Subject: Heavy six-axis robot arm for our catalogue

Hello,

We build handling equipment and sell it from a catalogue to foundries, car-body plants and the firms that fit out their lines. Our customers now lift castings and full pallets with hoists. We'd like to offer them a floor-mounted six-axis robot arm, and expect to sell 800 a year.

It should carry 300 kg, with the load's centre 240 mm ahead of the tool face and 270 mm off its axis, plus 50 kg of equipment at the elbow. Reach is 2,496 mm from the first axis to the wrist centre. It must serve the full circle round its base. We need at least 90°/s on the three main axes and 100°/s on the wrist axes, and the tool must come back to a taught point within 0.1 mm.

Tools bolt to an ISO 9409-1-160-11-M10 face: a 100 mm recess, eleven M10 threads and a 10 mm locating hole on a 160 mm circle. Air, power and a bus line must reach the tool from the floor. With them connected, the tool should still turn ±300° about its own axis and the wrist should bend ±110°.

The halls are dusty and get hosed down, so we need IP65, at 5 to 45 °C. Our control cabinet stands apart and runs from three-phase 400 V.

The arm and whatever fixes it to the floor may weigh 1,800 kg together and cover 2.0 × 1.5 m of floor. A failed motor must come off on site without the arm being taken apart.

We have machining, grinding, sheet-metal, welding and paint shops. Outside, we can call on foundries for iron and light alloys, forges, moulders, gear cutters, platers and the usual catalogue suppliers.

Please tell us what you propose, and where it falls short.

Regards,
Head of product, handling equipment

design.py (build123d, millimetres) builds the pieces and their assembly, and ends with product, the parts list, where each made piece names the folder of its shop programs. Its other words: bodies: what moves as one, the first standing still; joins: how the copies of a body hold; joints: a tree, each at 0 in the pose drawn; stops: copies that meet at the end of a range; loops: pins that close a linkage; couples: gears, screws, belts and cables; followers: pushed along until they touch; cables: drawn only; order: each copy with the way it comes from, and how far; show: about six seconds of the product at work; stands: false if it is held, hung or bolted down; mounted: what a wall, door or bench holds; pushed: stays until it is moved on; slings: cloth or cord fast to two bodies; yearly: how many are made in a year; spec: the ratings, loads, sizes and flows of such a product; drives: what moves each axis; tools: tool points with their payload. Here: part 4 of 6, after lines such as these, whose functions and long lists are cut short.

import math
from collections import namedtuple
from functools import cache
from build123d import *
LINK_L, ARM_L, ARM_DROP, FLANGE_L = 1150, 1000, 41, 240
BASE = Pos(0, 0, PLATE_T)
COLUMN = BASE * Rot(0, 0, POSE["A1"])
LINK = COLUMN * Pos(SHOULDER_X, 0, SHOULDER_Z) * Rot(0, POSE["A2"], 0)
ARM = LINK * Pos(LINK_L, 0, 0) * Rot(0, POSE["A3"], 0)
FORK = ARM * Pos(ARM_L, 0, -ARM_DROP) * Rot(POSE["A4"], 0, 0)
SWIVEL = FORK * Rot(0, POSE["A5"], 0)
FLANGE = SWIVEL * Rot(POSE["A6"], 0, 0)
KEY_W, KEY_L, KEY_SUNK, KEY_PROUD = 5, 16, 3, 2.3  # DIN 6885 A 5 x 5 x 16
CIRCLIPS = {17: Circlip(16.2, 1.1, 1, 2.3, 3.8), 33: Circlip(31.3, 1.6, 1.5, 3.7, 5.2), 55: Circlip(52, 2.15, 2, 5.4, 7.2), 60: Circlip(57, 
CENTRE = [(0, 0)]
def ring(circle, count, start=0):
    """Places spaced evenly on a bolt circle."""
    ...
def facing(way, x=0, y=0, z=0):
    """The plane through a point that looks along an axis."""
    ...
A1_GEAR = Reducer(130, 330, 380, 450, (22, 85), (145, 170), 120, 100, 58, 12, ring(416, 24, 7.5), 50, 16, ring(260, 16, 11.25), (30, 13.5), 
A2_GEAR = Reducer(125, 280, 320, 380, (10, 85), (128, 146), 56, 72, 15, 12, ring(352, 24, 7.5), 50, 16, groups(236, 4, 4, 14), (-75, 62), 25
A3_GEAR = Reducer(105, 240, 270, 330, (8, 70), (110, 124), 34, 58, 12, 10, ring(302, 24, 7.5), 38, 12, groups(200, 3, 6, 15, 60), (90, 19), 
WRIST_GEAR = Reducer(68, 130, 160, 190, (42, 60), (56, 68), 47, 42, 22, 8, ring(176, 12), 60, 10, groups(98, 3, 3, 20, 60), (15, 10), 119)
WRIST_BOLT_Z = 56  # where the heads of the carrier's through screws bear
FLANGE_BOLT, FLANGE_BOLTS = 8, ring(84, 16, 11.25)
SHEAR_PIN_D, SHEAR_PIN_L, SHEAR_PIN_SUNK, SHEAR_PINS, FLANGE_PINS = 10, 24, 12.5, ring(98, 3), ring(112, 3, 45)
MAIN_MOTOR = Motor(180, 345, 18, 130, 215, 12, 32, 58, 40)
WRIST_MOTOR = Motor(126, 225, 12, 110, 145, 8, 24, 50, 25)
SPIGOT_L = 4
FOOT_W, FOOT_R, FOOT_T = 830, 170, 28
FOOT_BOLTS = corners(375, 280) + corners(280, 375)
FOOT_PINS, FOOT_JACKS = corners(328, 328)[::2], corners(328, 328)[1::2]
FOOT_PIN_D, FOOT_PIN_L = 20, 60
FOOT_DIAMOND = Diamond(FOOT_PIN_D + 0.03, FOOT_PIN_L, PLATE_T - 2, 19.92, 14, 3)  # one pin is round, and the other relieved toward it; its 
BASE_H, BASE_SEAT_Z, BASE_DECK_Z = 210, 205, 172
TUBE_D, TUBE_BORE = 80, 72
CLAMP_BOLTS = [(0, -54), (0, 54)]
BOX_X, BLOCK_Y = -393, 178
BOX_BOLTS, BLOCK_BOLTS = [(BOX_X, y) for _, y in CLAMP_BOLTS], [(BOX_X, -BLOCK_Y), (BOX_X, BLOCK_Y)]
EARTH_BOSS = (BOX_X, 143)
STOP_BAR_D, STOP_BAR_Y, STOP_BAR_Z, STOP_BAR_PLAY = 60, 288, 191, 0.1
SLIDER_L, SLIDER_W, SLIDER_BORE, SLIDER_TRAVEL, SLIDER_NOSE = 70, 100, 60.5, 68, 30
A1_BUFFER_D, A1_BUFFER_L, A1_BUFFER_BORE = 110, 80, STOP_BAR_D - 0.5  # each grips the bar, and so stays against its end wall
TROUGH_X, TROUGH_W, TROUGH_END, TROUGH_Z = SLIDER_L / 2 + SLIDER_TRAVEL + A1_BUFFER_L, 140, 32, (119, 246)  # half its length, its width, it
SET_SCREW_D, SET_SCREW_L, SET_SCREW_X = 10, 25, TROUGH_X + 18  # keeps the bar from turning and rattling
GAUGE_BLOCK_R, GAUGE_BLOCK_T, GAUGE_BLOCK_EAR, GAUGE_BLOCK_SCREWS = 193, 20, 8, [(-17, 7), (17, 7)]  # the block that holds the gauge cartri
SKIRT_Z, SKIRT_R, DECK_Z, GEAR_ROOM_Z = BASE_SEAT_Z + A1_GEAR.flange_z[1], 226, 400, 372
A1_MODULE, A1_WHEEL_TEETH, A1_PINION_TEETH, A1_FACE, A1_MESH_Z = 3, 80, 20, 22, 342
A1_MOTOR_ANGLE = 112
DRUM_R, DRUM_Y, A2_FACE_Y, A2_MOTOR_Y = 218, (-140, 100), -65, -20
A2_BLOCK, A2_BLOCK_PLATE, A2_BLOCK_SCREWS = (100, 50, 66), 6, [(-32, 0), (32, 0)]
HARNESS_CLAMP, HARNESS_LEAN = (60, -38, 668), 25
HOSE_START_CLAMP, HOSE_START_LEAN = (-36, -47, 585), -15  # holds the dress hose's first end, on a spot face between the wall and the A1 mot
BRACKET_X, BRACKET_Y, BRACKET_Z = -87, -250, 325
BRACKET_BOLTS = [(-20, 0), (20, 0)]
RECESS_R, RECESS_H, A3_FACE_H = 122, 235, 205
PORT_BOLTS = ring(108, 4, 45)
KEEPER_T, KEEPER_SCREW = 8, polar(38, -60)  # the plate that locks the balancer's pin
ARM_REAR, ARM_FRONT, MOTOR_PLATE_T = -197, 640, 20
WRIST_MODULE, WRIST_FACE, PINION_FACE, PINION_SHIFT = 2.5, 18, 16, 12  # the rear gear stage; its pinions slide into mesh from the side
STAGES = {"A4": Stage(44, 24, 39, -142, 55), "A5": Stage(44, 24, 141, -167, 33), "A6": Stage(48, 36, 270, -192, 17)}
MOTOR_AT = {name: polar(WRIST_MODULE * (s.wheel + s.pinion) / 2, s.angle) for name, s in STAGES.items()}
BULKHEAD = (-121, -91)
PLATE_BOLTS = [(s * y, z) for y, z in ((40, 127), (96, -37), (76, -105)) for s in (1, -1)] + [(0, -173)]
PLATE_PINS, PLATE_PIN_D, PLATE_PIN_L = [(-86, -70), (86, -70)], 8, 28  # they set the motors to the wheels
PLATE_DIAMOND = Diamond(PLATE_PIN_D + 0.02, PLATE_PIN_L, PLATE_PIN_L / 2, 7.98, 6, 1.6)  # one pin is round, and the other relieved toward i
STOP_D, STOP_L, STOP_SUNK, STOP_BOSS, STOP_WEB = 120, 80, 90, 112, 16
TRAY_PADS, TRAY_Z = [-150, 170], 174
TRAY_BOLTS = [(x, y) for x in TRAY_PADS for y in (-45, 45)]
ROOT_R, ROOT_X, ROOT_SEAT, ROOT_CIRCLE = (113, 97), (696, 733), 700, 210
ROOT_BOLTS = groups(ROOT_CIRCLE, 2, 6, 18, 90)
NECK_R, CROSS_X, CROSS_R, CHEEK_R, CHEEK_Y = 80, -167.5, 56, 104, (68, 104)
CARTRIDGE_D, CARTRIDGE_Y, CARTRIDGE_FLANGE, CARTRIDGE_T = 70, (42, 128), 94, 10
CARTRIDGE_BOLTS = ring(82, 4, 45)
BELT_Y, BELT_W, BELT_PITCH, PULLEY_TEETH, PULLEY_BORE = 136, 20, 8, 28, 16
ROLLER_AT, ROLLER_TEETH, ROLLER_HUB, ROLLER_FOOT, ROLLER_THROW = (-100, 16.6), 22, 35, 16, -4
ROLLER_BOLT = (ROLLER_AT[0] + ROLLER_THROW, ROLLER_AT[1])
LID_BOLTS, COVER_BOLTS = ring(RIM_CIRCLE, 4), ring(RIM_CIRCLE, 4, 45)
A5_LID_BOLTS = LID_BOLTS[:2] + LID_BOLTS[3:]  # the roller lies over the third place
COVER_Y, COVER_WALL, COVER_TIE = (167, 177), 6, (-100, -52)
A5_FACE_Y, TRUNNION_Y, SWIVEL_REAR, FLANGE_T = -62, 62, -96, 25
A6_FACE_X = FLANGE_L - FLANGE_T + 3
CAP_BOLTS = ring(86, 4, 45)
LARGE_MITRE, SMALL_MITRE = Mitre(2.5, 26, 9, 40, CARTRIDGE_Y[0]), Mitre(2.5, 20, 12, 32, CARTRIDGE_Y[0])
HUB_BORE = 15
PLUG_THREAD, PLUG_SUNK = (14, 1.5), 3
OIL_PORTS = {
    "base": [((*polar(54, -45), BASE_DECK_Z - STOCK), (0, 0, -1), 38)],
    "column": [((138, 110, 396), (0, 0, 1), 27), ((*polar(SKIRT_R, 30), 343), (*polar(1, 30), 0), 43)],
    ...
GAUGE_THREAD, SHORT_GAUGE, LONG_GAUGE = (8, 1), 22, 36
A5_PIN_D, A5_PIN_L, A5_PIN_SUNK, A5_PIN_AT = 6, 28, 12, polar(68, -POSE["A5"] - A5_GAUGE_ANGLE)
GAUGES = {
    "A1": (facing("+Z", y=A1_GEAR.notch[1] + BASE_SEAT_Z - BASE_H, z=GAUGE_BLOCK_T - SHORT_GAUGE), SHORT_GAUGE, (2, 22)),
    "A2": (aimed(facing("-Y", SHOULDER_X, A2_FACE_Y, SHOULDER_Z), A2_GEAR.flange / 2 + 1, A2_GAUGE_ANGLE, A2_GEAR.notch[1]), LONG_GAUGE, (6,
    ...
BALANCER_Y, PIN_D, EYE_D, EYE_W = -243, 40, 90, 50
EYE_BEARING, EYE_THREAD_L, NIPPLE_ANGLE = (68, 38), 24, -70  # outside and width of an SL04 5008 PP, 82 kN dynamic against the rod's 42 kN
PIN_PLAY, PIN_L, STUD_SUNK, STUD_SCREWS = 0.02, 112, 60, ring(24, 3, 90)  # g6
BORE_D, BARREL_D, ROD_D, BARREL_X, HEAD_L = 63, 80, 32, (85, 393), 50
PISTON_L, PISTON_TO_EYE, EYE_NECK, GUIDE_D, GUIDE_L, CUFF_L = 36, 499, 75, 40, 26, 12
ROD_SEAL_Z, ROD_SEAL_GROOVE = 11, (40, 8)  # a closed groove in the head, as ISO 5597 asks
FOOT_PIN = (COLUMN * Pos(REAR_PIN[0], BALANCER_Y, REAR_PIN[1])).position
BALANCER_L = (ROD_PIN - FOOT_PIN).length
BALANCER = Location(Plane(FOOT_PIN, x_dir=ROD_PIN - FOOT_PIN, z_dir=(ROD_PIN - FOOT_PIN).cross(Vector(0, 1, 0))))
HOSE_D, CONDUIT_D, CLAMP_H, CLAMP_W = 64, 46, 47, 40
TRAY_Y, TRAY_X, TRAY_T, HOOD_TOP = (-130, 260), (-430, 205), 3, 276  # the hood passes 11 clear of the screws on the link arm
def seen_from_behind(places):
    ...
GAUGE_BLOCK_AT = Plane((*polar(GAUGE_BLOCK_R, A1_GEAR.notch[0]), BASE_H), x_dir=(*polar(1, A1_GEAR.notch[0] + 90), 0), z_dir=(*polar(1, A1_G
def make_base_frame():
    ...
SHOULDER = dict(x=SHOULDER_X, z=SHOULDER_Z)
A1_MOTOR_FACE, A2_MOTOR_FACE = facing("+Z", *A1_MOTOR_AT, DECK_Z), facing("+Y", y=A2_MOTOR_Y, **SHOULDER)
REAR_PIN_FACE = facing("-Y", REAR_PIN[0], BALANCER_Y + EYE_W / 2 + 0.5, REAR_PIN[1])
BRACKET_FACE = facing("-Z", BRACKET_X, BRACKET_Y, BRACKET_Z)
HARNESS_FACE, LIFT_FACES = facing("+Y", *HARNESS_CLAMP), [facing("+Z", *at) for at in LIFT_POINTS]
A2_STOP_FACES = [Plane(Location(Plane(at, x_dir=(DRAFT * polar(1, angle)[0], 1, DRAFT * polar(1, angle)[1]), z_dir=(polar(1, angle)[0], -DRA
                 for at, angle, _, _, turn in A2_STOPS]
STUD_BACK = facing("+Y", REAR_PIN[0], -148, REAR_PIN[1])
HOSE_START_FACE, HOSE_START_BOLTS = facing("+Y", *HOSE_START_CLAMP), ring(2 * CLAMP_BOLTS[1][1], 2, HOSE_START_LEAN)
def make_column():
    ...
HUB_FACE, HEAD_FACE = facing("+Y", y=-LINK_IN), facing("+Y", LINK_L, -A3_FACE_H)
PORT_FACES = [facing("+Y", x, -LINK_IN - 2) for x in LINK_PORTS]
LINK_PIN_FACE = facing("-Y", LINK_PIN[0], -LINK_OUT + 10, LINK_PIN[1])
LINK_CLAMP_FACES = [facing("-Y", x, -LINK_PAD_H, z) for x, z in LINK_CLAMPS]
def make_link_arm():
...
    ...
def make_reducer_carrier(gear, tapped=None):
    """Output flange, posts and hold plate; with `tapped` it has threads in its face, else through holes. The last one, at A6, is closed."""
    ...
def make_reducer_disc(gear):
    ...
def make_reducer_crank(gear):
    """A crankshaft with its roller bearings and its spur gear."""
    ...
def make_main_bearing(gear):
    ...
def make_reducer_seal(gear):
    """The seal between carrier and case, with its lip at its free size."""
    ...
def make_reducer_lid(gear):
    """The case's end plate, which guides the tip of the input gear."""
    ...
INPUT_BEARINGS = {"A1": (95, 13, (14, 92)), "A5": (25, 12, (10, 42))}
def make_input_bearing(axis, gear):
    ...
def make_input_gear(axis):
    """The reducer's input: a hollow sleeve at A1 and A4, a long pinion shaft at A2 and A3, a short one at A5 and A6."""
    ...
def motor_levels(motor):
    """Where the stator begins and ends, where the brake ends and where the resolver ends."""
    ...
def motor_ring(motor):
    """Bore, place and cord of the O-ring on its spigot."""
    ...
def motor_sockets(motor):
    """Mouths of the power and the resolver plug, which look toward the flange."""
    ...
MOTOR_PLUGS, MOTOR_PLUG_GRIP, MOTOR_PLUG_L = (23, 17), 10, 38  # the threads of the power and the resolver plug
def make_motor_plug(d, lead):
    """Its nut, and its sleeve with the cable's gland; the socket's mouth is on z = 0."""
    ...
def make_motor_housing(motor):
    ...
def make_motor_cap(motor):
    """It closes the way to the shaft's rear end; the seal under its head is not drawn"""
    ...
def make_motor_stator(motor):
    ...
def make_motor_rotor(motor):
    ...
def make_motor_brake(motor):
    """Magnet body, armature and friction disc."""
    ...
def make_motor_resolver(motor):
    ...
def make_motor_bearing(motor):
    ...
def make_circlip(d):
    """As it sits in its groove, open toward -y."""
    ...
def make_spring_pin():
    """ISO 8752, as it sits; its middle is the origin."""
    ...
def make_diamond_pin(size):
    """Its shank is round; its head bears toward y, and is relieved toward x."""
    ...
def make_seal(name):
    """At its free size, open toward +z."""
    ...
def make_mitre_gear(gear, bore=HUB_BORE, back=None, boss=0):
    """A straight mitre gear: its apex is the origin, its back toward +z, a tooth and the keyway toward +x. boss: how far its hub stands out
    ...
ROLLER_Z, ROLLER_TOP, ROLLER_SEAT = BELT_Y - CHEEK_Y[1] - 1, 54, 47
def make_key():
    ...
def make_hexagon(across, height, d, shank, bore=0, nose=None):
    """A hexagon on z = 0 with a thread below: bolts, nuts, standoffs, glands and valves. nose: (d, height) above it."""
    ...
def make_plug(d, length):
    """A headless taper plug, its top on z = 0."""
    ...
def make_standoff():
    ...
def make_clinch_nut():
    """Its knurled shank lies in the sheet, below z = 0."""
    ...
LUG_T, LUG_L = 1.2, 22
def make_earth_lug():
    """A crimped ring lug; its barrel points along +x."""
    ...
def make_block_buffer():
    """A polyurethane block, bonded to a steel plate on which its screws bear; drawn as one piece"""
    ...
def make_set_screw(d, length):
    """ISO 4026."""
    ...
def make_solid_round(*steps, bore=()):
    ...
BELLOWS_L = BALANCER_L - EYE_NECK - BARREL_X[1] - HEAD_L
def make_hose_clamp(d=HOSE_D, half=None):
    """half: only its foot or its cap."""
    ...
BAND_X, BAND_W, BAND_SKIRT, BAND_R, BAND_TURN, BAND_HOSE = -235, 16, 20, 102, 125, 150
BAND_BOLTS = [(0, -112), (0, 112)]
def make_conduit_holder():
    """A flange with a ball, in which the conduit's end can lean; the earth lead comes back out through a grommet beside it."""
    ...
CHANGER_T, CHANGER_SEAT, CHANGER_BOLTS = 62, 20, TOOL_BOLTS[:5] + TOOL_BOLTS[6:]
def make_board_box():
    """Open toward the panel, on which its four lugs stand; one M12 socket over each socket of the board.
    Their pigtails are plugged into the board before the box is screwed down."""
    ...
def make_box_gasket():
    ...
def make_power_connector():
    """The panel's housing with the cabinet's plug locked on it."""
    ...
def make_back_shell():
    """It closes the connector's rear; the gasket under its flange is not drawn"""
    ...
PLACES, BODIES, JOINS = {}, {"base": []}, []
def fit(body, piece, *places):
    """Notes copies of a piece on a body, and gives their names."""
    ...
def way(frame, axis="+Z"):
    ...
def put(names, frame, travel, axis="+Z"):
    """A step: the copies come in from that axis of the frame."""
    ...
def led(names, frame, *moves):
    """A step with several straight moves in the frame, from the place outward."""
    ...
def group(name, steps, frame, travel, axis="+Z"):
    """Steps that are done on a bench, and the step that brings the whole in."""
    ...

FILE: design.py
def screws(body, d, length, face, at, travel=None):
    face = face.location if isinstance(face, Plane) else face
    return put(fit(body, f"Screw M{d}x{length}", *[face * Pos(*p) for p in at]), face, travel or length + 5)


def joined(names, to, how="press"):
    JOINS.extend([name, to[0], how] for name in names)
    return names


def on(frame, face):
    return frame * face.location


def spin(angle):
    return Rot(0, 0, angle)


def rise(z):
    return Pos(0, 0, z)


FLIP = Rot(180, 0, 0)


def reducer(size, gear, case, carrier, carrier_piece="carrier"):
    """case and carrier: the body and the place of each."""
    low, high, _, race = reducer_levels(gear)
    (case_body, case_at), (body, at) = case, carrier
    return (fit(case_body, f"{size} reducer case", case_at) + fit(body, f"{size} reducer {carrier_piece}", at)
            + fit(body, f"{size} reducer crank", *[at * Pos(*p) for p in ring(2 * gear.crank_at, 3)])
            + fit(body, f"{size} reducer disc", at * rise(low + 0.2), at * rise((low + high) / 2 + 0.2))
            + fit(case_body, f"{size} reducer bearing", case_at * rise(low - race), case_at * rise(high))
            + fit(case_body, f"{size} reducer seal", case_at)
            + (fit(case_body, f"{size} reducer case ring", case_at) if gear is not WRIST_GEAR or carrier_piece != "carrier" else [])
            + (fit(body, f"{size} reducer face ring", at) if carrier_piece == "carrier" else []))


def ringed(piece, body, ring_piece, at):
    """The first steps of a group: a piece, and the O-ring that is stretched into its groove."""
    return [{"put": piece}, {"put": fit(body, ring_piece, at), "in_place": "opened"}]


def servo(axis, size, motor, body, face, rotor_at, drives, drive_at, aside=None, reach=110):
    """A motor comes and goes with its gear, which slides into mesh along its axis, or from +x of `aside`.
    The gear is keyed, and pressed on with the motor's cap off: the anvil stands on the shaft's rear end, so that the motor's bearings take no force."""
    rotor = fit(f"{axis} rotor", f"{size} motor rotor", rotor_at)
    parts = [name for part in ("housing", "stator", "brake", "resolver", "ring") for name in fit(body, f"{size} motor {part}", face)]
    parts += fit(body, f"{size} motor bearing", face * rise(4), face * rise(motor_levels(motor)[2] - 17))
    MOTORS[axis] = dict(stator=parts[1], rotor=rotor[0], face=face, motor=motor, body=body)
    gear, cap = joined(fit(f"{axis} rotor", drives, drive_at), rotor), fit(body, f"{size} motor cap", face * rise(motor.length))
    steps = group(f"{axis} drive", [{"put": parts + rotor}, put(gear, face, 80, "-Z"), put(cap, face, 15)], face, reach)
    if aside:
        steps[-1] = led(steps[-1]["put"], aside, (0, 0, -SPIGOT_L - 0.5), (PINION_SHIFT, 0, 0), (0, 0, -110))
    power, signal = (face * Pos(*at) * FLIP for at in motor_sockets(motor))
    return steps + [screws(body, motor.bolt, 22 if axis in STAGES else 30 if axis == "A1" else 35, face * rise(motor.flange_t), ring(motor.circle, 4, 45)),
                    put(fit(body, f"{size} power plug", power) + fit(body, "Resolver plug", signal), power, 15)]


def bearing(size, outer_body, inner_body, at, housing, shaft):
    """housing, shaft: what each ring is pressed to; none where it slides."""
    outer, inner = fit(outer_body, f"Bearing {size} outer", at), fit(inner_body, f"Bearing {size} inner", at)
    return (joined(outer, housing) if housing else outer) + (joined(inner, shaft) if shaft else inner)


def keys(body, name, shaft, at):
    """One step for each of a shaft's keys."""
    return [put(joined(fit(body, "Key", at * Pos(d / 2 - KEY_SUNK, 0, z)), shaft), at, 8, "+X") for d, z in SHAFTS[name].keys]


def circlips(name, shaft, at):
    """One step for each of a shaft's circlips. Pliers open them; the large ones are brought over the shaft's rear end."""
    rings = [(d, joined(fit(name, f"Circlip {d}", at * rise(z - CIRCLIPS[d].thickness * (side < 0))), shaft, "snap")) for d, z, side in SHAFTS[name].clips]
    return [put(clip, at, 80, "-Z") if d > min(CIRCLIPS) else {"put": clip, "in_place": "opened"} for d, clip in rings]


def shear_pins(body, piece, face, at=SHEAR_PINS):
    return put(joined(fit(body, "Spring pin", *[face * Pos(*p) for p in at]), piece), face, 20)


def gauge(axis, body, frame):
    tip, length, _ = GAUGES[axis]
    return put(fit(body, "Short gauge cartridge" if length == SHORT_GAUGE else "Long gauge cartridge", on(frame, tip) * rise(length)), on(frame, tip), length + 5)


def input_bearings(axis, body, carrier):
    return fit(body, f"{axis} input bearing", *[carrier * rise(z) for z in INPUT_BEARINGS[axis][2]])


def spare_screws(body, face, at, sheet=2):
    """Screws through a sheet, with their nuts."""
    return [screws(body, 5, 8, face, at), put(fit(body, "Nut M5", *[face * Pos(*p, -sheet) * FLIP for p in at]), face, 10, "-Z")]


def meshed(wheel_turn, angle, wheel, pinion):
    """The turn of a pinion that stands at that angle from its wheel."""
    return angle + 180 + 180 / pinion - (wheel_turn - angle) * wheel / pinion


def mitre_drive(name, body, housing_body, at, gear, housing="Cartridge", turn=0, sealed=True, outer=()):
    """A cartridge with its two bearings, its shaft and a mitre gear, built on the bench; z runs out from the apex.
    sealed: it keeps the oil from a belt. outer: what else goes on its shaft there."""
    shaft_at = at * spin(turn)
    shell, shaft = fit(housing_body, housing, at), fit(body, "Cross shaft", shaft_at)
    steps = [{"put": shell}]
    if sealed:
        steps = [*ringed(shell, housing_body, "Cartridge ring", at), put(joined(fit(housing_body, "Cartridge seal", at * rise(CARTRIDGE_Y[0] + 21) * FLIP), shell), at, 30, "-Z")]
    steps += [put(shaft, at, 120), put(bearing("6203", housing_body, body, at * rise(CARTRIDGE_Y[0]), None, shaft), at, 35, "-Z"),
              put(bearing("6203 2RS" if sealed else "6203", housing_body, body, at * rise(CARTRIDGE_Y[1] - 12), None, shaft), at, 45), *keys(body, "Cross shaft", shaft, shaft_at)]
    MITRES[name] = joined(fit(body, gear, shaft_at), shaft)[0]
    CROSS_SHAFTS[name], CARTRIDGES[name] = shaft, shell
    steps += [put(joined(outer, shaft), at, 35)] if outer else []
    seat = (TRUNNION_Y if housing == "Trunnion" else CHEEK_Y[1]) + CARTRIDGE_T
    return [*group(name, steps + [put([MITRES[name]], at, 35, "-Z")], at, 150), screws(housing_body, 6, 20, at * rise(seat), CARTRIDGE_BOLTS)]


def plugs(body, frame):
    """One step for each of a casting's oil plugs."""
    places = [on(frame, Plane(mouth, z_dir=out)) * rise(-PLUG_SUNK) for mouth, out, _ in OIL_PORTS[body]]
    return [put(fit(body, "Oil plug", place), place, 20) for place in places]


def clamp(body, face, length=18, piece="Hose clamp", sheet=0):
    """sheet: how thick that is, where it stands on one and has nuts behind it."""
    steps = [put(fit(body, piece, face), face, 20), screws(body, 8, length, face * rise(8), CLAMP_BOLTS)]
    return steps + ([put(fit(body, "Nut M8", *[face * Pos(*at, -sheet) * FLIP for at in CLAMP_BOLTS]), face, 12, "-Z")] if sheet else [])


def clinch_nuts(body, name, piece, frame):
    """One step for each flange of a sheet that has such nuts."""
    sheet, steps = SHEETS[name], []
    for flange in sheet.flanges:
        inside = [on(frame, flange_plane(sheet, flange)) * Pos(*hole.at, -sheet.thickness) * FLIP for hole in flange.holes if hole.d == CLINCH_HOLE]
        steps += [put(joined(fit(body, "Clinch nut", *inside), piece), inside[0], 8)] if inside else []
    return steps


def lid(axis, body, at):
    """A wrist reducer's lid, and the steps that give it its O-ring."""
    piece = fit(body, f"{axis} lid", at)
    return piece, ringed(piece, body, "Lid ring", at)


MOTORS, MITRES, CROSS_SHAFTS, CARTRIDGES = {}, {}, {}, {}

# Connection box with the resolver board
PANEL_AT = on(BASE, PANEL)
OUTSIDE, BOARD = PANEL_AT * Rot(0, 180, 0), PANEL_AT * Pos(*BOARD_AT, 3)
outside = lambda at: OUTSIDE * Pos(-at[0], at[1])
panel = fit("base", "Connector panel", PANEL_AT)
BASE_CLAMP, BASE_LUG, SHELL = BASE * Pos(BOX_X, 0, FOOT_T + 3), BASE * Pos(*EARTH_BOSS, FOOT_T) * spin(180), PANEL_AT * Pos(*POWER_AT, 3)
HOOD_SIDES = {side: on(BASE, facing(axis, y=side * (BOX_HALF_W + 2))) for axis, side in (("-Y", -1), ("+Y", 1))}
CONNECTION_BOX = [
    *group("panel", [
        {"put": panel},
        *clinch_nuts("base", "Connector panel", panel, PANEL_AT),
        put(fit("base", "Standoff", *[BOARD * Pos(*at) for at in BOARD_BOLTS]), BOARD, 10),
        put(fit("base", "Resolver board", BOARD * rise(STANDOFF_H)), BOARD, 10),
        screws("base", 3, 6, BOARD * rise(STANDOFF_H + BOARD_T), BOARD_BOLTS),
        put(fit("base", "Board box", BOARD) + fit("base", "Board box gasket", BOARD), BOARD, 25),
        screws("base", 4, 8, outside(BOARD_AT), CASE_BOLTS),
        put(fit("base", "Motor connector", outside(POWER_AT)), OUTSIDE, 20),
        put(fit("base", "Back shell", SHELL), SHELL, 20),
        screws("base", 4, 16, outside(POWER_AT) * rise(4), POWER_HOLES),
        put(fit("base", "Nut M4", *[SHELL * Pos(*at, 4) for at in POWER_HOLES]), SHELL, 45),
        put(fit("base", "Data connector", outside(DATA_AT)) + fit("base", "Probe socket", outside(PROBE_AT)) + fit("base", "Line inlet", *map(outside, GLANDS_AT)) + fit("base", "Earth bolt", outside(EARTH_AT)), OUTSIDE, 20),
        put(fit("base", "Data connector nut", PANEL_AT * Pos(*DATA_AT, 3)) + fit("base", "Probe socket nut", PANEL_AT * Pos(*PROBE_AT, 3))
            + fit("base", "Line inlet nut", *[PANEL_AT * Pos(*at, 3) for at in GLANDS_AT]) + fit("base", "Nut M8", PANEL_AT * Pos(*EARTH_AT, 3)), PANEL_AT, 20)], BASE, 60, "-X"),
    *clamp("base", BASE_CLAMP, 25),
    put(fit("base", "Earth lug", BASE_LUG), BASE, 10),
    screws("base", 6, 10, BASE_LUG * rise(LUG_T), CENTRE),
    put(fit("base", "Signal plug", *[BOARD * Pos(*at, CASE_SIZE[2] + SOCKET_H - PLUG_GRIP) for at in BOARD_SOCKETS]), BOARD, 15),
    put(fit("base", "Hood block", *[on(BASE, facing("-Y", x, y + BLOCK_T / 2, FOOT_T)) for x, y in BLOCK_BOLTS]), BASE, 20),
    screws("base", 8, 40, BASE * rise(FOOT_T + BLOCK_H), BLOCK_BOLTS),
    *group("box hood", [{"put": fit("base", "Box hood", BASE * rise(BOX_TOP) * FLIP)},
                        *[step for side, face in HOOD_SIDES.items() for step in spare_screws("base", face, [(x, -side * z) for x, z in SPARE_SCREWS])]], BASE, 320),
    *[screws("base", 5, 8, face, [(p.X, -side * p.Z) for p in HOOD_SCREWS]) for side, face in HOOD_SIDES.items()],
]

# Base and A1
A1_AT = BASE * rise(BASE_SEAT_Z)
floor_plate, base_frame = fit("base", "Floor plate", Pos()), fit("base", "Base frame", BASE)
a1_sleeve = fit("A1 input", "A1 input sleeve", A1_AT)

A1_ROTOR_TURN = spin(meshed(0, A1_MOTOR_ANGLE, A1_WHEEL_TEETH, A1_PINION_TEETH))
column, cable_tube = fit("column", "Rotating column", COLUMN), fit("base", "Cable tube", A1_AT * rise(-25))
GAUGE_BLOCK, BAR = on(BASE, GAUGE_BLOCK_AT), on(BASE, facing("+X", y=STOP_BAR_Y, z=STOP_BAR_Z))
HOSE_START = on(COLUMN, HOSE_START_FACE) * spin(HOSE_START_LEAN - 90)
stop_bar, a1_buffers = fit("base", "Stop bar", BAR), fit("base", "A1 stop buffer", *[at * rise(TROUGH_X - A1_BUFFER_L) for at in (BAR, BAR * FLIP)])
ORDER = [
    {"put": floor_plate},
    put(joined(fit("base", "Diamond pin", Pos(*FOOT_PINS[0], 2) * spin(45)) + fit("base", "Locating pin", Pos(*FOOT_PINS[1], 2)), floor_plate), BASE, 30),
    *group("base and column", [
        {"put": base_frame},
        put(joined(cable_tube, base_frame), BASE, 40),
        *plugs("base", BASE),
        put(fit("base", "Gauge block", GAUGE_BLOCK), BASE, 20),
        screws("base", 5, 16, on(GAUGE_BLOCK, facing("+Y", y=GAUGE_BLOCK_EAR)), seen_from_behind(GAUGE_BLOCK_SCREWS)),
        *CONNECTION_BOX,
        *group("column with reducer", [
            {"put": column},
            *plugs("column", COLUMN),
            put(joined(fit("column", "A1 seal", COLUMN * rise(GEAR_ROOM_Z + 10) * FLIP), column), COLUMN, 110, "-Z"),
            *group("A1 gear unit", [{"put": reducer("A1", A1_GEAR, ("column", COLUMN * rise(BASE_SEAT_Z)), ("base", A1_AT)) + a1_sleeve + input_bearings("A1", "base", A1_AT)},
                                    put(joined(fit("A1 input", "A1 wheel", BASE * rise(A1_MESH_Z)), a1_sleeve), BASE, 40)], BASE, 90, "-Z"),
            screws("column", 12, 55, COLUMN * rise(BASE_SEAT_Z + A1_GEAR.head_z) * FLIP, A1_GEAR.case_at)], BASE, 210),
        screws("base", 16, 55, BASE * rise(BASE_DECK_Z) * FLIP, A1_GEAR.at, 180)], BASE, 60),
    gauge("A1", "base", GAUGE_BLOCK),
    led(joined(fit("base", "Tube bush", A1_AT * rise(TUBE_L - 25)), cable_tube), BASE, (0, 0, 150), (-650, 0, 0)),
    put(joined(a1_buffers, stop_bar), BASE, 130),
    put(fit("slider", "Stop slider", on(BASE, facing("-Y", y=STOP_BAR_Y + SLIDER_W / 2, z=STOP_BAR_Z))), BASE, 130),
    put(stop_bar, BAR, 2 * BAR_END),
    *[put(joined(fit("base", f"Circlip {STOP_BAR_D}", at * rise(BAR_CLIP_X)), stop_bar, "snap"), at, 20) for at in (BAR, BAR * FLIP)],
    put(fit("base", "Set screw", BASE * Pos(SET_SCREW_X, STOP_BAR_Y, STOP_BAR_Z + BAR_D / 2 + SET_SCREW_L)), BASE, 30),
    put(fit("base", "Washer M24", *[BASE * Pos(*at, FOOT_T) for at in FOOT_BOLTS]), BASE, 10),
    put(fit("base", "Foot bolt", *[BASE * Pos(*at, FOOT_T + 4) for at in FOOT_BOLTS]), BASE, 60),
    *clamp("column", HOSE_START),
    *servo("A1", "Main", MAIN_MOTOR, "column", on(COLUMN, A1_MOTOR_FACE) * spin(90), on(COLUMN, A1_MOTOR_FACE) * A1_ROTOR_TURN, "A1 pinion", on(COLUMN, A1_MOTOR_FACE) * A1_ROTOR_TURN * FLIP * rise(SHAFT_SHOULDER)),
]

# A2 and the link arm
A2_CASE, A2_CARRIER = on(LINK, facing("-Y", y=A2_FACE_Y)), on(COLUMN, facing("-Y", y=A2_FACE_Y, **SHOULDER))
link_arm = fit("link", "Link arm", LINK)
HARNESS, PORT = on(COLUMN, HARNESS_FACE) * spin(HARNESS_LEAN - 90), on(LINK, PORT_FACES[0])
EARTH_LUG = PORT * Pos(*PORT_BOLTS[0]) * spin(-45)
A2_STOP_SEATS = [on(COLUMN, face) for face in A2_STOP_FACES]
ORDER += [
    *[step for seat in A2_STOP_SEATS for step in (put(fit("column", "A2 stop buffer", seat), seat, 10), screws("column", 8, 20, seat * rise(A2_BLOCK_PLATE), A2_BLOCK_SCREWS, A2_BLOCK[2] + 20))],
    *group("link arm with reducer", [
        {"put": link_arm},
        *plugs("link", LINK),
        put(reducer("A2", A2_GEAR, ("link", A2_CASE), ("column", A2_CARRIER)) + fit("link", "A2 reducer lid", A2_CASE), A2_CASE, 60, "-Z"),
        screws("link", 12, 55, A2_CASE * rise(A2_GEAR.head_z) * FLIP, A2_GEAR.case_at),
        put(fit("link", "Earth lug", EARTH_LUG), EARTH_LUG, 10),
        screws("link", 6, 8, EARTH_LUG * rise(LUG_T), CENTRE),
        put(fit("link", "Conduit holder", PORT), PORT, 10),
        screws("link", 6, 10, PORT * rise(4), PORT_BOLTS[1::2]),
        put(fit("link", "Port cover", on(LINK, PORT_FACES[1])), LINK, 10, "+Y"),
        screws("link", 6, 10, on(LINK, PORT_FACES[1]) * rise(3), PORT_BOLTS)], LINK, 140, "-Y"),
    gauge("A2", "column", COLUMN),
    screws("column", 16, 70, on(COLUMN, A2_MOTOR_FACE), A2_GEAR.at),
    *servo("A2", "Main", MAIN_MOTOR, "column", on(COLUMN, A2_MOTOR_FACE) * spin(90), on(COLUMN, A2_MOTOR_FACE), "A2 input gear", A2_CARRIER, reach=190),
    *clamp("column", HARNESS, piece="Conduit clamp"),
]

# A3 and the arm
A3_CASE, A3_CARRIER = on(ARM, facing("+Y", y=-A3_FACE_H)), on(LINK, HEAD_FACE) * spin(180)
arm_housing, ELBOW_STOP = fit("arm", "Arm housing", ARM), on(ARM, A3_STOP_FACE)
ORDER += [
    *group("arm with reducer", [
        {"put": arm_housing},
        *plugs("arm", ARM),
        put(joined(fit("arm", "A3 seal", on(ARM, A3_SEAT_FACE) * rise(-48)), arm_housing), ARM, 60, "-Y"),
        put(reducer("A3", A3_GEAR, ("arm", A3_CASE), ("link", A3_CARRIER)), ARM, 60, "-Y"),
        screws("arm", 10, 50, A3_CASE * rise(A3_GEAR.head_z) * FLIP, A3_GEAR.case_at),
        *group("A3 stop", [{"put": joined(fit("arm", "Stop pin", ELBOW_STOP), arm_housing)}, put(fit("arm", "Stop buffer", ELBOW_STOP), ELBOW_STOP, 180, "-Z")], ELBOW_STOP, 100)], ARM, 90, "+Y"),
    screws("link", 12, 50, A3_CARRIER * rise(A3_FACE_H - RECESS_H) * FLIP, A3_GEAR.at),
    gauge("A3", "link", LINK),
    *servo("A3", "Main", MAIN_MOTOR, "arm", on(ARM, A3_MOTOR_FACE) * spin(90), on(ARM, A3_MOTOR_FACE), "A3 input gear", A3_CASE, reach=260),
]

# The wrist, built on a bench with its three long shafts
ALONG = on(ARM, facing("+X", z=-ARM_DROP))
SHAFT_TURN = {"A4": 0, "A5": 180 + 180 / LARGE_MITRE.teeth, "A6": 180 / SMALL_MITRE.teeth}
SHAFT_AT = {name: ALONG * spin(turn) for name, turn in SHAFT_TURN.items()}
shafts = {name: fit(f"{name} shaft", f"{name} shaft", at) for name, at in SHAFT_AT.items()}
shaft_keys = {name: keys(f"{name} shaft", f"{name} shaft", shafts[name], at) for name, at in SHAFT_AT.items()}
clips = {name: circlips(f"{name} shaft", shafts[name], at) for name, at in SHAFT_AT.items()}
shaft_end, tool_flange = joined(fit("A5 shaft", "A5 shaft end", SHAFT_AT["A5"]), shafts["A5"]), fit("flange", "Tool flange", on(FLANGE, facing("+X", FLANGE_L - FLANGE_T)))
fork, swivel, root = fit("fork", "Fork", FORK), fit("swivel", "Swivel housing", SWIVEL), fit("arm", "Wrist root", ALONG)
A4_CASE, A4_CARRIER = ALONG * rise(A4_FACE) * FLIP, on(FORK, NECK_FACE)
A5_CASE, A5_CARRIER = on(FORK, A5_FACE), on(SWIVEL, A5_FACE)
A6_CASE, A6_CARRIER = on(SWIVEL, facing("-X", A6_FACE_X)), on(FLANGE, facing("-X", A6_FACE_X))
A6_TURN = 180 / LARGE_MITRE.teeth
a4_sleeve = fit("A4 shaft", "A4 input sleeve", A4_CASE)
a5_input = fit("A5 input", "A5 input gear", A5_CASE)
a6_input = fit("A6 input", "A6 input gear", on(SWIVEL, facing("+X", A6_FACE_X)) * spin(A6_TURN) * FLIP)
joined(a4_sleeve, shafts["A4"])
a5_pinion = joined(fit("A5 shaft", "Large mitre pinion", SHAFT_AT["A5"] * rise(APEX) * FLIP), shaft_end)
a6_pinion = joined(fit("A6 shaft", "Small mitre pinion", SHAFT_AT["A6"] * rise(APEX) * FLIP), shafts["A6"])
NEAR, FAR, IDLER = on(FORK, facing("-Y", CROSS_X)), on(FORK, facing("+Y", CROSS_X)), on(SWIVEL, facing("+Y"))
hub = fit("fork", "Bearing hub", on(FORK, CHEEK_FACES[1]))
TOOL_FACE = on(FLANGE, facing("+X", FLANGE_L))
(a4_lid, a4_lid_steps), (a5_lid, a5_lid_steps) = lid("A4", "arm", A4_CASE), lid("A5", "fork", A5_CASE)
WRIST_GEARS = {
    "A4": reducer("Wrist", WRIST_GEAR, ("arm", A4_CASE), ("fork", A4_CARRIER)),
    "A5": reducer("Wrist", WRIST_GEAR, ("fork", A5_CASE), ("swivel", A5_CARRIER)) + a5_input + input_bearings("A5", "swivel", A5_CARRIER),
    "A6": reducer("Wrist", WRIST_GEAR, ("swivel", A6_CASE), ("flange", A6_CARRIER), "tapped carrier"),
}
wrist = [
    {"put": fork},
    *plugs("fork", FORK),
    *[put(fit("fork", "Stop pad", on(FORK, face)), on(FORK, face), 15) for face in A5_STOP_FACES],
    shear_pins("fork", fork, A4_CARRIER),
    *group("inner shafts", [
        {"put": shafts["A5"]},
        *group("A6 shaft", [{"put": shafts["A6"]}, clips["A6"][2], put(bearing("61903 2RS", "A5 shaft", "A6 shaft", ALONG * rise(STEADY_X), None, None), ALONG, 370), clips["A6"][3]], ALONG, 730),
        put(shaft_end, ALONG, 360),
        put(joined(fit("A5 shaft", "Inner seal", ALONG * rise(A5_END - 15)), shaft_end), ALONG, 40),
        put(joined(fit("A5 shaft", "Needle bearing HK1712", ALONG * rise(NEEDLE5)), shafts["A5"]), ALONG, 80, "-Z"),
        put(joined(fit("A5 shaft", "Needle bearing HK1712", ALONG * rise(A5_END - 12)), shaft_end), ALONG, 40),
        put(bearing("6307", "fork", "A5 shaft", ALONG * rise(A4_FACE), fork, shaft_end), ALONG, 70),
        *keys("A5 shaft", "A5 shaft end", shaft_end, SHAFT_AT["A5"]), put(a5_pinion, ALONG, 50),
        put(fit("A6 shaft", "Mitre shim", ALONG * rise(A5_END + 1 - SHIM_T)), ALONG, 25), shaft_keys["A6"][1], put(a6_pinion, ALONG, 25)], ALONG, 90, "-Z"),
    *group("A4 gear unit", [{"put": root}, put(WRIST_GEARS["A4"], A4_CASE, 120), screws("arm", 8, 30, A4_CASE * rise(WRIST_GEAR.head_z), WRIST_GEAR.case_at)], ALONG, 980, "-Z"),
    screws("fork", WRIST_GEAR.bolt, 70, A4_CARRIER * rise(WRIST_BOLT_Z), WRIST_GEAR.at),
    # Bearing, seal and shaft are pressed home while the sleeve stands on the press's table; the whole then slides into the reducer by hand
    *group("outer shaft", [
        {"put": a4_sleeve},
        *group("A4 lid", a4_lid_steps, A4_CASE, 50),
        put(bearing("61814", "arm", "A4 shaft", A4_CASE * rise(LID_Z), a4_lid, a4_sleeve), A4_CASE, 40),
        put(joined(fit("arm", "Snap ring", A4_CASE * rise(SNAP_Z)), a4_lid, "snap"), A4_CASE, 30),
        put(joined(fit("arm", "A5 seal", A4_CASE * rise(LID_END) * FLIP), a4_lid), A4_CASE, 30),
        *group("A4 shaft", [{"put": shafts["A4"]}, shaft_keys["A4"][1]], A4_CASE, 40)], A4_CASE, 920),
    screws("arm", 6, 12, A4_CASE * rise(LID_Z), LID_BOLTS),
    put(joined(fit("A4 shaft", "Needle bearing HK3520", ALONG * rise(NEEDLE4)), shafts["A4"]), ALONG, 110, "-Z"),
    *mitre_drive("A5 cross", "A5 cross", "fork", NEAR, "Large mitre gear"),
    *mitre_drive("A6 cross", "A6 cross", "fork", FAR, "Small mitre gear"),
    *group("swivel", [{"put": swivel}, *plugs("swivel", SWIVEL), *group("cap", ringed(fit("swivel", "Swivel cap", on(SWIVEL, CAP_FACE)), "swivel", "Cartridge ring", on(SWIVEL, CAP_FACE) * rise(CAP_RING_Z - CARTRIDGE_RING_Z)), SWIVEL, 15, "-X"),
                      screws("swivel", 6, 14, on(SWIVEL, CAP_FACE) * rise(CAP_T - 4), CAP_BOLTS),
                      *mitre_drive("A6 input", "A6 input", "swivel", on(SWIVEL, facing("+X")), "Large mitre gear", turn=A6_TURN, sealed=False, outer=a6_input)], FORK, 220, "+X"),
    # The pin is pressed in through one cheek's bore, while the anvil still reaches the swivel housing through the other
    put(joined(fit("swivel", "Gauge pin", on(SWIVEL, TRUNNION_FACE) * Pos(*A5_PIN_AT, -A5_PIN_SUNK)), swivel), FAR, 60),
    shear_pins("swivel", swivel, A5_CARRIER),
    put(WRIST_GEARS["A5"], A5_CASE, 60),
    screws("fork", 8, 30, A5_CASE * rise(WRIST_GEAR.head_z), WRIST_GEAR.case_at),
    screws("swivel", WRIST_GEAR.bolt, 70, A5_CARRIER * rise(WRIST_BOLT_Z), WRIST_GEAR.at),
    *group("A5 lid", a5_lid_steps, A5_CASE, 40),
    screws("fork", 6, 12, A5_CASE * rise(LID_Z), A5_LID_BOLTS),
    put(joined(fit("fork", "Pulley seal", A5_CASE * rise(LID_Z) * FLIP), a5_lid), A5_CASE, 40),
    *mitre_drive("A6 idler", "A6 idler", "swivel", IDLER, "Large mitre gear", "Trunnion"),
    gauge("A5", "fork", FORK),
    *group("hub", [{"put": hub}, put(joined(fit("fork", "A5 seal", on(FORK, CHEEK_FACES[1]) * rise(-20)), hub), FAR, 20, "-Z")], FAR, 90),
    screws("fork", 8, 30, on(FORK, CHEEK_FACES[1]) * rise(18), WRIST_GEAR.case_at),
    put(bearing("6014 2RS", "fork", "swivel", on(FORK, CHEEK_FACES[1]), hub, CARTRIDGES["A6 idler"]), FAR, 60),
]
PULLEYS = {body: joined(fit(body, "Flanged pulley" if body.endswith("cross") else "Plain pulley", at), shaft)[0] for body, at, shaft in (
    ("A5 cross", NEAR, CROSS_SHAFTS["A5 cross"]), ("A5 input", on(FORK, facing("-Y")), a5_input), ("A6 cross", FAR, CROSS_SHAFTS["A6 cross"]), ("A6 idler", IDLER, CROSS_SHAFTS["A6 idler"]))}
BELT_FACES = {"A5": on(FORK, CHEEK_FACES[-1]), "A6": on(FORK, CHEEK_FACES[1])}
for axis, face in BELT_FACES.items():
    wrist += [put([name for body, name in PULLEYS.items() if body.startswith(axis)], face, 35),
              {"put": fit("fork", "Toothed belt", face * rise(BELT_Y - CHEEK_Y[1])), "in_place": "wound"},  # hooked over the flanged pulley and slid on to the plain one
              put(fit("fork", "Tension roller hub", face * Pos(*ROLLER_AT)) + fit(f"{axis} roller", "Tension roller", face * Pos(*ROLLER_AT)), face, 55),
              screws("fork", 6, 60, face * rise(ROLLER_SEAT), [ROLLER_BOLT]),
              put(fit("fork", "Belt cover", face), face, 70),
              screws("fork", 6, 40, face * rise(COVER_SEAT), COVER_BOLTS), screws("fork", 6, 65, face * rise(COVER_SEAT), [COVER_TIE])]
wrist += [
    put(WRIST_GEARS["A6"], A6_CASE, 50, "-Z"),
    screws("swivel", 8, 30, A6_CASE * rise(WRIST_GEAR.flange_z[0]) * FLIP, WRIST_GEAR.case_at),
    *group("tool flange", [{"put": tool_flange}, shear_pins("flange", tool_flange, A6_CARRIER, FLANGE_PINS),
                           put(joined(fit("flange", "Tool pin", TOOL_FACE * Pos(*TOOL_PIN[0], -TOOL_DIAMOND.sunk)), tool_flange), TOOL_FACE, 15)], TOOL_FACE, 20),
    screws("flange", FLANGE_BOLT, 18, TOOL_FACE * rise(-TOOL_RECESS[1] - 8), FLANGE_BOLTS),
    gauge("A6", "flange", TOOL_FACE * rise(-FLANGE_T)),
]

# The wrist goes into the arm; then the rear gear stage and its motors
REAR = ALONG * rise(WRIST_MOTOR_X)
motor_plate = fit("arm", "Motor plate", REAR)
ORDER += [
    *group("wrist", wrist, ALONG, 880),
    *[led(screws("arm", 8, 80, ALONG * rise(ROOT_SEAT), [at for at in ROOT_BOLTS if at[1] * side > 0])["put"], ALONG, (0, 0, 100), (0, side * 150, 0)) for side in (1, -1)],
    put(joined(fit("arm", "A4 seal", ALONG * rise(BULKHEAD[0] + 27) * FLIP), arm_housing), ALONG, 110, "-Z"),
    put(bearing("6011", "arm", "A4 shaft", ALONG * rise(BULKHEAD[0]), arm_housing, shafts["A4"]), ALONG, 100, "-Z"),
    put(fit("A4 shaft", "Support washer", ALONG * rise(X4 + WRIST_FACE)), ALONG, 90, "-Z"),
    clips["A6"][1],
    *[step for name, stage in STAGES.items() for step in (shaft_keys[name][0], put(joined(fit(f"{name} shaft", f"{name} wheel", SHAFT_AT[name] * rise(stage.x)), shafts[name]), ALONG, 80, "-Z"), clips[name][0])],
    put(joined(fit("arm", "Plate pin", ALONG * Pos(*PLATE_PINS[0], ARM_REAR - PLATE_PIN_L / 2))
               + fit("arm", "Plate diamond pin", ALONG * Pos(*PLATE_PINS[1], ARM_REAR + PLATE_DIAMOND.sunk) * FLIP), arm_housing), ALONG, 20, "-Z"),
    put(motor_plate, ALONG, 25, "-Z"),
    screws("arm", 8, 25, REAR * rise(9) * FLIP, seen_from_behind(PLATE_BOLTS)),
]
for (name, stage), sockets in zip(STAGES.items(), (180, 180, -90)):
    at = REAR * Pos(*MOTOR_AT[name])
    rotor_at = at * spin(meshed(SHAFT_TURN[name], stage.angle, stage.wheel, stage.pinion))
    ORDER += servo(name, "Wrist", WRIST_MOTOR, "arm", at * FLIP * spin(sockets), rotor_at * FLIP, f"{name} pinion", rotor_at * rise(SHAFT_SHOULDER),
                   REAR * spin(stage.angle) if name != "A6" else None)

# Balancer
CYLINDER = on(BALANCER, Plane((0, 0, 0), x_dir=(0, 1, 0), z_dir=(1, 0, 0)))
HEAD, PISTON = CYLINDER * rise(BARREL_X[1]), CYLINDER * rise(BALANCER_L - PISTON_TO_EYE)
FOOT_EYE, ROD_EYE = on(BALANCER, facing("-Y", y=EYE_W / 2)), on(BALANCER * Pos(BALANCER_L, 0) * Rot(0, 180, 0), facing("-Y", y=EYE_W / 2))
head, piston = fit("cylinder", "Balancer head", HEAD), fit("rod", "Piston", PISTON)
guide, bellows = (fit("cylinder", piece, HEAD * rise(HEAD_L)) for piece in ("Rod guide", "Bellows"))
eyes = fit("cylinder", "Balancer eye", FOOT_EYE) + fit("rod", "Balancer eye", ROD_EYE)
STUD, KEEPER, IN_EYE = on(COLUMN, REAR_PIN_FACE), on(LINK, LINK_PIN_FACE), rise((EYE_W - EYE_BEARING[1]) / 2)
ORDER += [
    put(joined(fit("column", "Balancer stud", STUD), column), STUD, 70),
    put(fit("column", "Stud washer", on(COLUMN, STUD_BACK)), on(COLUMN, STUD_BACK), 110),
    screws("column", 16, 40, on(COLUMN, STUD_BACK) * rise(6), CENTRE, 150),
    {"group": "balancer", "steps": [
        {"put": head},
        put(joined(fit("cylinder", "Balancer barrel", CYLINDER), head, "weld"), HEAD, 15, "-Z"),  # a fillet weld all round
        # Once the weld has cooled, the seal is folded and let spring into its groove through the guide's seat
        {"put": joined(fit("cylinder", "Rod seal", HEAD * rise(ROD_SEAL_Z + ROD_SEAL_GROOVE[1]) * FLIP), head, "snap"), "in_place": "opened"},
        put(joined(guide, head, "glue"), HEAD, 35),
        *group("piston and rod", [{"put": piston}, {"put": joined(fit("rod", "Piston seal", PISTON * rise(14.2)), piston, "snap"), "in_place": "opened"},
                                  *group("rod", ringed(fit("rod", "Balancer rod", PISTON), "rod", "Rod ring", PISTON), PISTON, 40)], HEAD, 530, "-Z"),
        put(fit("cylinder", "Balancer cap", CYLINDER), HEAD, 30, "-Z"),
        *group("bellows", [{"put": joined(bellows, guide)}, put(joined(fit("cylinder", "Bellows clip", HEAD * rise(HEAD_L + 2) * spin(90)), bellows, "clamp"), HEAD, 15, "-Z"),
                           put(joined(fit("rod", "Bellows rod clip", HEAD * rise(HEAD_L + BELLOWS_L - 11) * spin(-90)), bellows, "clamp"), HEAD, 15)], HEAD, 170),
        put(eyes[:1], HEAD, 35, "-Z"), put(eyes[1:], HEAD, 35),
        put(joined(fit("cylinder", "Eye bearing", FOOT_EYE * IN_EYE), eyes[:1]) + joined(fit("rod", "Eye bearing", ROD_EYE * IN_EYE), eyes[1:]), FOOT_EYE, 50),
        put(fit("cylinder", "Breather", on(CYLINDER, BREATHER_FACE)), HEAD, 10, "-Y"),
        put(fit("cylinder", "Pressure gauge", on(HEAD, GAUGE_FACE)), HEAD, 20, "-X"),
        put(fit("cylinder", "Oil plug", on(HEAD, HEAD_PLUG_FACES[0])), HEAD, 15, "+Y")]},
    {**put(["@balancer"], COLUMN, 150, "-Y"), "turn": {"at": list(FOOT_PIN), "axis": way(COLUMN, "+Y"), "angle": 9}},
    put(fit("cylinder", "Grease nipple", on(FOOT_EYE, NIPPLE_FACE)), on(FOOT_EYE, NIPPLE_FACE), 12),
    led(fit("rod", "Grease nipple", on(ROD_EYE, NIPPLE_FACE)), on(ROD_EYE, NIPPLE_FACE), (0, 0, 40), (0, 90, 0), (-150, 0, 0)),
    put(fit("column", "Stud keeper", STUD * rise(STUD_END)), STUD, 15),
    screws("column", 8, 20, STUD * rise(STUD_END + KEEPER_T), STUD_SCREWS),
    *group("pin", [{"put": fit("link", "Balancer pin", KEEPER)}, put(fit("link", "Pin keeper", KEEPER), KEEPER, 10), screws("link", 12, 25, KEEPER * rise(KEEPER_T), CENTRE)], KEEPER, 125),
    screws("link", 8, 20, KEEPER * rise(KEEPER_T), [KEEPER_SCREW]),
    led(fit("cylinder", "Accumulator", *[on(HEAD, ACCUMULATOR_FACE) * Pos(*at) for at in ACCUMULATOR_PORTS]), HEAD, (0, 0, -15), (-150, 0, 0)),
    led(fit("cylinder", "Filling valve", on(HEAD, HEAD_PLUG_FACES[1])), HEAD, (0, -16, 0), (-100, 0, 0)),
]

# Dress pack
TRAY = ARM * rise(TRAY_Z)
BAND = FORK * Pos(BAND_X, 0) * Rot(BAND_TURN - 90, 0, 0)
HOLDER = on(FLANGE, facing("-Y", y=HOLDER_Y))
tray, hose_return = fit("arm", "Hose tray", TRAY), fit("arm", "Hose return", TRAY * rise(TRAY_T + CLAMP_H))
RETURN_CLAMPS = [TRAY * Pos(*at, TRAY_T) for at in TRAY_CLAMPS]
# Rings on the hose keep it from chafing; x runs along it
PROTECTORS = [("column", COLUMN * Pos(-330, -372, 445) * Rot(0, 5, -8)), ("arm", ARM * Pos(450, -68, 210) * Rot(0, 12, 0)), ("arm", ARM * Pos(635, -78, 140) * Rot(0, 25, -8))]

ORDER += [
    *group("bracket", [{"put": fit("column", "Hose bracket", COLUMN * Pos(BRACKET_X, BRACKET_Y, BRACKET_Z - 5))}, *clamp("column", on(COLUMN, facing("-Y", *COLUMN_CLAMP)), 20, sheet=5)], COLUMN, 110, "-Y"),
    screws("column", 8, 18, on(COLUMN, BRACKET_FACE) * rise(5), BRACKET_BOLTS),
    *[step for face in LINK_CLAMP_FACES for step in clamp("link", on(LINK, face))],
    *group("tray", [
        {"put": tray},
        *clinch_nuts("arm", "Hose tray", tray, TRAY),
        *[step for face, piece in zip(RETURN_CLAMPS, ("Hose guide foot", "Hose clamp foot")) for step in clamp("arm", face, 20, piece, TRAY_T)],
        *clamp("arm", TRAY * Pos(*CONDUIT_CLAMP) * FLIP, 20, "Conduit clamp", TRAY_T)], TRAY, 30),
    screws("arm", 8, 14, TRAY * rise(TRAY_T), TRAY_BOLTS),
    put(hose_return, TRAY, 60),
    put(fit("arm", "Hose guide cap", RETURN_CLAMPS[0]) + joined(fit("arm", "Hose clamp cap", RETURN_CLAMPS[1]), hose_return, "clamp"), TRAY, 50),
    *group("hose hood", [{"put": fit("arm", "Hose hood", ARM * rise(HOOD_TOP) * FLIP)}, *spare_screws("arm", ARM * rise(HOOD_TOP), LID_SCREWS)], TRAY, 180),
    *[screws("arm", 5, 8, on(ARM, facing(axis, y=y + 2 * side)), [(x, -side * (TRAY_Z + 20)) for x in TRAY_SCREWS]) for axis, side, y in (("-Y", -1, TRAY_Y[0]), ("+Y", 1, TRAY_Y[1]))],
    put(joined(fit("fork", "Neck band ring", BAND), fork, "clamp"), BAND, 100),
    put(joined(fit("fork", "Neck band", BAND * FLIP), fork, "clamp"), BAND, 100, "-Z"),
    screws("fork", 8, 25, BAND * rise(13), BAND_BOLTS),
    gauge("A4", "fork", FORK),
    put(fit("flange", "Tool changer", TOOL_FACE) + fit("flange", "Tool changer plug", TOOL_FACE), TOOL_FACE, 15),
    screws("flange", 10, 35, TOOL_FACE * rise(CHANGER_SEAT), CHANGER_BOLTS),
    put(fit("flange", "Hose holder", HOLDER), HOLDER, 15),
    screws("flange", 8, 20, HOLDER * rise(8), HOLDER_BOLTS),
    *clamp("flange", HOLDER * Pos(*HOLDER_CLAMP, 8) * spin(90), 16),
    *[put(fit(body, "Hose protector", frame * Rot(0, 90, 0)), frame, 20, "-Y") for body, frame in PROTECTORS],
]


def copies(piece, shape):
    return [place * shape for place in PLACES[piece]]


if __name__ == "__main__":
    assembly = Compound(children=[
        *copies("Connector panel", make_connector_panel()),  # Connector panel
        *copies("Clinch nut", make_clinch_nut()),  # Clinch nut
        *copies("Standoff", make_standoff()),  # Standoff
        *copies("Resolver board", make_resolver_board()),  # Resolver board
        *copies("Board box", make_board_box()),  # Board box
        *copies("Board box gasket", make_box_gasket()),  # Board box gasket
        *copies("Motor connector", make_power_connector()),  # Motor connector
        *copies("Back shell", make_back_shell()),  # Back shell
        *copies("Signal plug", make_solid_round((16, 0, 14), (13, 14, PLUG_L), bore=[(12, 0, PLUG_GRIP), (SIGNAL_LEAD, PLUG_GRIP, PLUG_L)])),  # Signal plug
        *copies("Main power plug", make_motor_plug(MOTOR_PLUGS[0], MAIN_LEAD)),  # Main power plug
        *copies("Wrist power plug", make_motor_plug(MOTOR_PLUGS[0], WRIST_LEAD)),  # Wrist power plug
        *copies("Resolver plug", make_motor_plug(MOTOR_PLUGS[1], SIGNAL_LEAD)),  # Resolver plug
        *copies("Nut M4", make_hexagon(7, 3.2, 4, 0, 4)),  # Nut M4
        *copies("Nut M5", make_hexagon(8, 4.7, 5, 0, 5)),  # Nut M5
        *copies("Data connector", make_hexagon(30, 6, 25, 12, nose=(27, 56))),  # Data connector
        *copies("Probe socket", make_hexagon(17, 3, 12, 9, nose=(15, 16))),  # Probe socket
        *copies("Line inlet", make_hexagon(38, 9, 32, 12, 22, (36, 24))),  # Line inlet
        *copies("Earth bolt", make_hexagon(13, 5.3, 8, 16)),  # Earth bolt
        *copies("Data connector nut", make_hexagon(30, 5, 25, 0, 25)),  # Data connector nut
        *copies("Probe socket nut", make_hexagon(17, 4, 12, 0, 12)),  # Probe socket nut
        *copies("Line inlet nut", make_hexagon(38, 5, 32, 0, 32)),  # Line inlet nut
        *copies("Nut M8", make_hexagon(13, 6.8, 8, 0, 8)),  # Nut M8
        *copies("Hose clamp", make_hose_clamp()),  # Hose clamp
        *copies("Hood block", make_hood_block()),  # Hood block
        *copies("Box hood", make_box_hood()),  # Box hood
        *copies("Floor plate", make_floor_plate()),  # Floor plate
        *copies("Base frame", make_base_frame()),  # Base frame
        *copies("A1 input sleeve", make_input_gear("A1")),  # A1 input sleeve
        *copies("A1 input bearing", make_input_bearing("A1", A1_GEAR)),  # A1 input bearing
        *copies("Rotating column", make_column()),  # Rotating column
        *copies("Locating pin", make_solid_round((FOOT_PIN_D + 0.02, 0, FOOT_PIN_L))),  # Locating pin
        *copies("Diamond pin", make_diamond_pin(FOOT_DIAMOND)),  # Diamond pin
        *copies("Cable tube", make_cable_tube()),  # Cable tube
        *copies("Tube bush", make_solid_round((TUBE_BORE + 0.05, -15, 0), (TUBE_D, 0, 6), bore=[(TUBE_BORE - 6, -15, 3), (TUBE_BORE, 3, 6)])),  # Tube bush
        *copies("Gauge block", make_gauge_block()),  # Gauge block
        *copies("Short gauge cartridge", make_hexagon(12, 5, GAUGE_THREAD[0], SHORT_GAUGE, nose=(10, 8))),  # Short gauge cartridge
        *copies("Long gauge cartridge", make_hexagon(12, 5, GAUGE_THREAD[0], LONG_GAUGE, nose=(10, 8))),  # Long gauge cartridge
        *copies("Gauge pin", make_solid_round((A5_PIN_D + 0.02, 0, A5_PIN_L))),  # Gauge pin
        *copies("Stop slider", make_stop_slider()),  # Stop slider
        *copies("Stop bar", make_stop_bar()),  # Stop bar
        *copies("Circlip 60", make_circlip(60)),  # Circlip 60
        *copies("Set screw", make_set_screw(SET_SCREW_D, SET_SCREW_L)),  # Set screw
        *copies("A1 stop buffer", make_ring(A1_BUFFER_BORE, A1_BUFFER_D, 0, A1_BUFFER_L, 2)),  # A1 stop buffer
        *copies("Oil plug", make_plug(PLUG_THREAD[0], 10)),  # Oil plug
        *copies("A1 seal", make_seal("A1")),  # A1 seal
        *copies("A1 reducer case", make_reducer_case(A1_GEAR)),  # A1 reducer case
        *copies("A1 reducer carrier", make_reducer_carrier(A1_GEAR, A1_GEAR.at)),  # A1 reducer carrier
        *copies("A1 reducer crank", make_reducer_crank(A1_GEAR)),  # A1 reducer crank
        *copies("A1 reducer disc", make_reducer_disc(A1_GEAR)),  # A1 reducer disc
        *copies("A1 reducer bearing", make_main_bearing(A1_GEAR)),  # A1 reducer bearing
        *copies("A1 reducer seal", make_reducer_seal(A1_GEAR)),  # A1 reducer seal
        *copies("A1 reducer case ring", make_spigot_ring(*case_ring(A1_GEAR))),  # A1 reducer case ring
        *copies("A1 reducer face ring", make_o_ring(*face_ring(A1_GEAR))),  # A1 reducer face ring
        *copies("A1 wheel", make_a1_wheel()),  # A1 wheel
        *copies("Washer M24", make_ring(25, 44, 0, 4)),  # Washer M24
        *copies("Foot bolt", make_hexagon(36, 15, 24, 55)),  # Foot bolt
        *copies("Main motor rotor", make_motor_rotor(MAIN_MOTOR)),  # Main motor rotor
        *copies("Main motor housing", make_motor_housing(MAIN_MOTOR)),  # Main motor housing
        *copies("Main motor cap", make_motor_cap(MAIN_MOTOR)),  # Main motor cap
        *copies("Main motor stator", make_motor_stator(MAIN_MOTOR)),  # Main motor stator
        *copies("Main motor brake", make_motor_brake(MAIN_MOTOR)),  # Main motor brake
        *copies("Main motor resolver", make_motor_resolver(MAIN_MOTOR)),  # Main motor resolver
        *copies("Main motor ring", make_spigot_ring(*motor_ring(MAIN_MOTOR))),  # Main motor ring
        *copies("Main motor bearing", make_motor_bearing(MAIN_MOTOR)),  # Main motor bearing
        *copies("A1 pinion", make_a1_pinion()),  # A1 pinion
        *copies("Link arm", make_link_arm()),  # Link arm
        *copies("Stop pin", make_stop_pin()),  # Stop pin
        *copies("Stop buffer", make_ring(STOP_BAR_D, STOP_D, 0, STOP_L, 2)),  # Stop buffer
        *copies("A2 stop buffer", make_block_buffer()),  # A2 stop buffer
        *copies("A2 reducer case", make_reducer_case(A2_GEAR)),  # A2 reducer case
        *copies("A2 reducer carrier", make_reducer_carrier(A2_GEAR, A2_GEAR.at)),  # A2 reducer carrier
        *copies("A2 reducer crank", make_reducer_crank(A2_GEAR)),  # A2 reducer crank
        *copies("A2 reducer disc", make_reducer_disc(A2_GEAR)),  # A2 reducer disc
        *copies("A2 reducer bearing", make_main_bearing(A2_GEAR)),  # A2 reducer bearing
        *copies("A2 reducer seal", make_reducer_seal(A2_GEAR)),  # A2 reducer seal
        *copies("A2 reducer case ring", make_spigot_ring(*case_ring(A2_GEAR))),  # A2 reducer case ring
        *copies("A2 reducer face ring", make_o_ring(*face_ring(A2_GEAR))),  # A2 reducer face ring
        *copies("A2 reducer lid", make_reducer_lid(A2_GEAR)),  # A2 reducer lid
        *copies("Earth lug", make_earth_lug()),  # Earth lug
        *copies("Port cover", make_port_cover()),  # Port cover
        *copies("Conduit holder", make_conduit_holder()),  # Conduit holder
        *copies("A2 input gear", make_input_gear("A2")),  # A2 input gear
        *copies("Conduit clamp", make_hose_clamp(CONDUIT_D)),  # Conduit clamp
        *copies("Arm housing", make_arm_housing()),  # Arm housing
        *copies("A3 seal", make_seal("A3")),  # A3 seal
        *copies("A3 reducer case", make_reducer_case(A3_GEAR)),  # A3 reducer case
        *copies("A3 reducer carrier", make_reducer_carrier(A3_GEAR, A3_GEAR.at)),  # A3 reducer carrier
        *copies("A3 reducer crank", make_reducer_crank(A3_GEAR)),  # A3 reducer crank
        *copies("A3 reducer disc", make_reducer_disc(A3_GEAR)),  # A3 reducer disc
        *copies("A3 reducer bearing", make_main_bearing(A3_GEAR)),  # A3 reducer bearing
        *copies("A3 reducer seal", make_reducer_seal(A3_GEAR)),  # A3 reducer seal
        *copies("A3 reducer case ring", make_spigot_ring(*case_ring(A3_GEAR))),  # A3 reducer case ring
        *copies("A3 reducer face ring", make_o_ring(*face_ring(A3_GEAR))),  # A3 reducer face ring
        *copies("A3 input gear", make_input_gear("A3")),  # A3 input gear
        *copies("A4 shaft", make_a4_shaft()),  # A4 shaft
        *copies("A5 shaft", make_a5_shaft()),  # A5 shaft
        *copies("A5 shaft end", make_a5_shaft_end()),  # A5 shaft end
        *copies("A6 shaft", make_a6_shaft()),  # A6 shaft
        *copies("Key", make_key()),  # Key
        *copies("Circlip 17", make_circlip(17)),  # Circlip 17
        *copies("Circlip 33", make_circlip(33)),  # Circlip 33
        *copies("Circlip 55", make_circlip(55)),  # Circlip 55
        *copies("Spring pin", make_spring_pin()),  # Spring pin
        *copies("Fork", make_fork()),  # Fork
        *copies("Swivel housing", make_swivel_housing()),  # Swivel housing
        *copies("Wrist root", make_wrist_root()),  # Wrist root
        *copies("A4 input sleeve", make_input_gear("A4")),  # A4 input sleeve
        *copies("A5 input gear", make_input_gear("A5")),  # A5 input gear
        *copies("A5 input bearing", make_input_bearing("A5", WRIST_GEAR)),  # A5 input bearing
        *copies("A6 input gear", make_input_gear("A6")),  # A6 input gear
        *copies("Large mitre pinion", make_mitre_gear(LARGE_MITRE, PINION_BORE, APEX - A4_FACE - 21)),  # Large mitre pinion
        *copies("Small mitre pinion", make_mitre_gear(SMALL_MITRE, HUB_BORE, APEX - A5_END - 1, 5)),  # Small mitre pinion
        *copies("Bearing hub", make_bearing_hub()),  # Bearing hub
        *copies("Wrist reducer case", make_reducer_case(WRIST_GEAR)),  # Wrist reducer case
        *copies("Wrist reducer carrier", make_reducer_carrier(WRIST_GEAR)),  # Wrist reducer carrier
        *copies("Wrist reducer crank", make_reducer_crank(WRIST_GEAR)),  # Wrist reducer crank
        *copies("Wrist reducer disc", make_reducer_disc(WRIST_GEAR)),  # Wrist reducer disc
        *copies("Wrist reducer bearing", make_main_bearing(WRIST_GEAR)),  # Wrist reducer bearing
        *copies("Wrist reducer seal", make_reducer_seal(WRIST_GEAR)),  # Wrist reducer seal
        *copies("Wrist reducer face ring", make_o_ring(*face_ring(WRIST_GEAR))),  # Wrist reducer face ring
        *copies("Wrist reducer tapped carrier", make_reducer_carrier(WRIST_GEAR, FLANGE_BOLTS)),  # Wrist reducer tapped carrier
        *copies("Wrist reducer case ring", make_spigot_ring(*case_ring(WRIST_GEAR))),  # Wrist reducer case ring
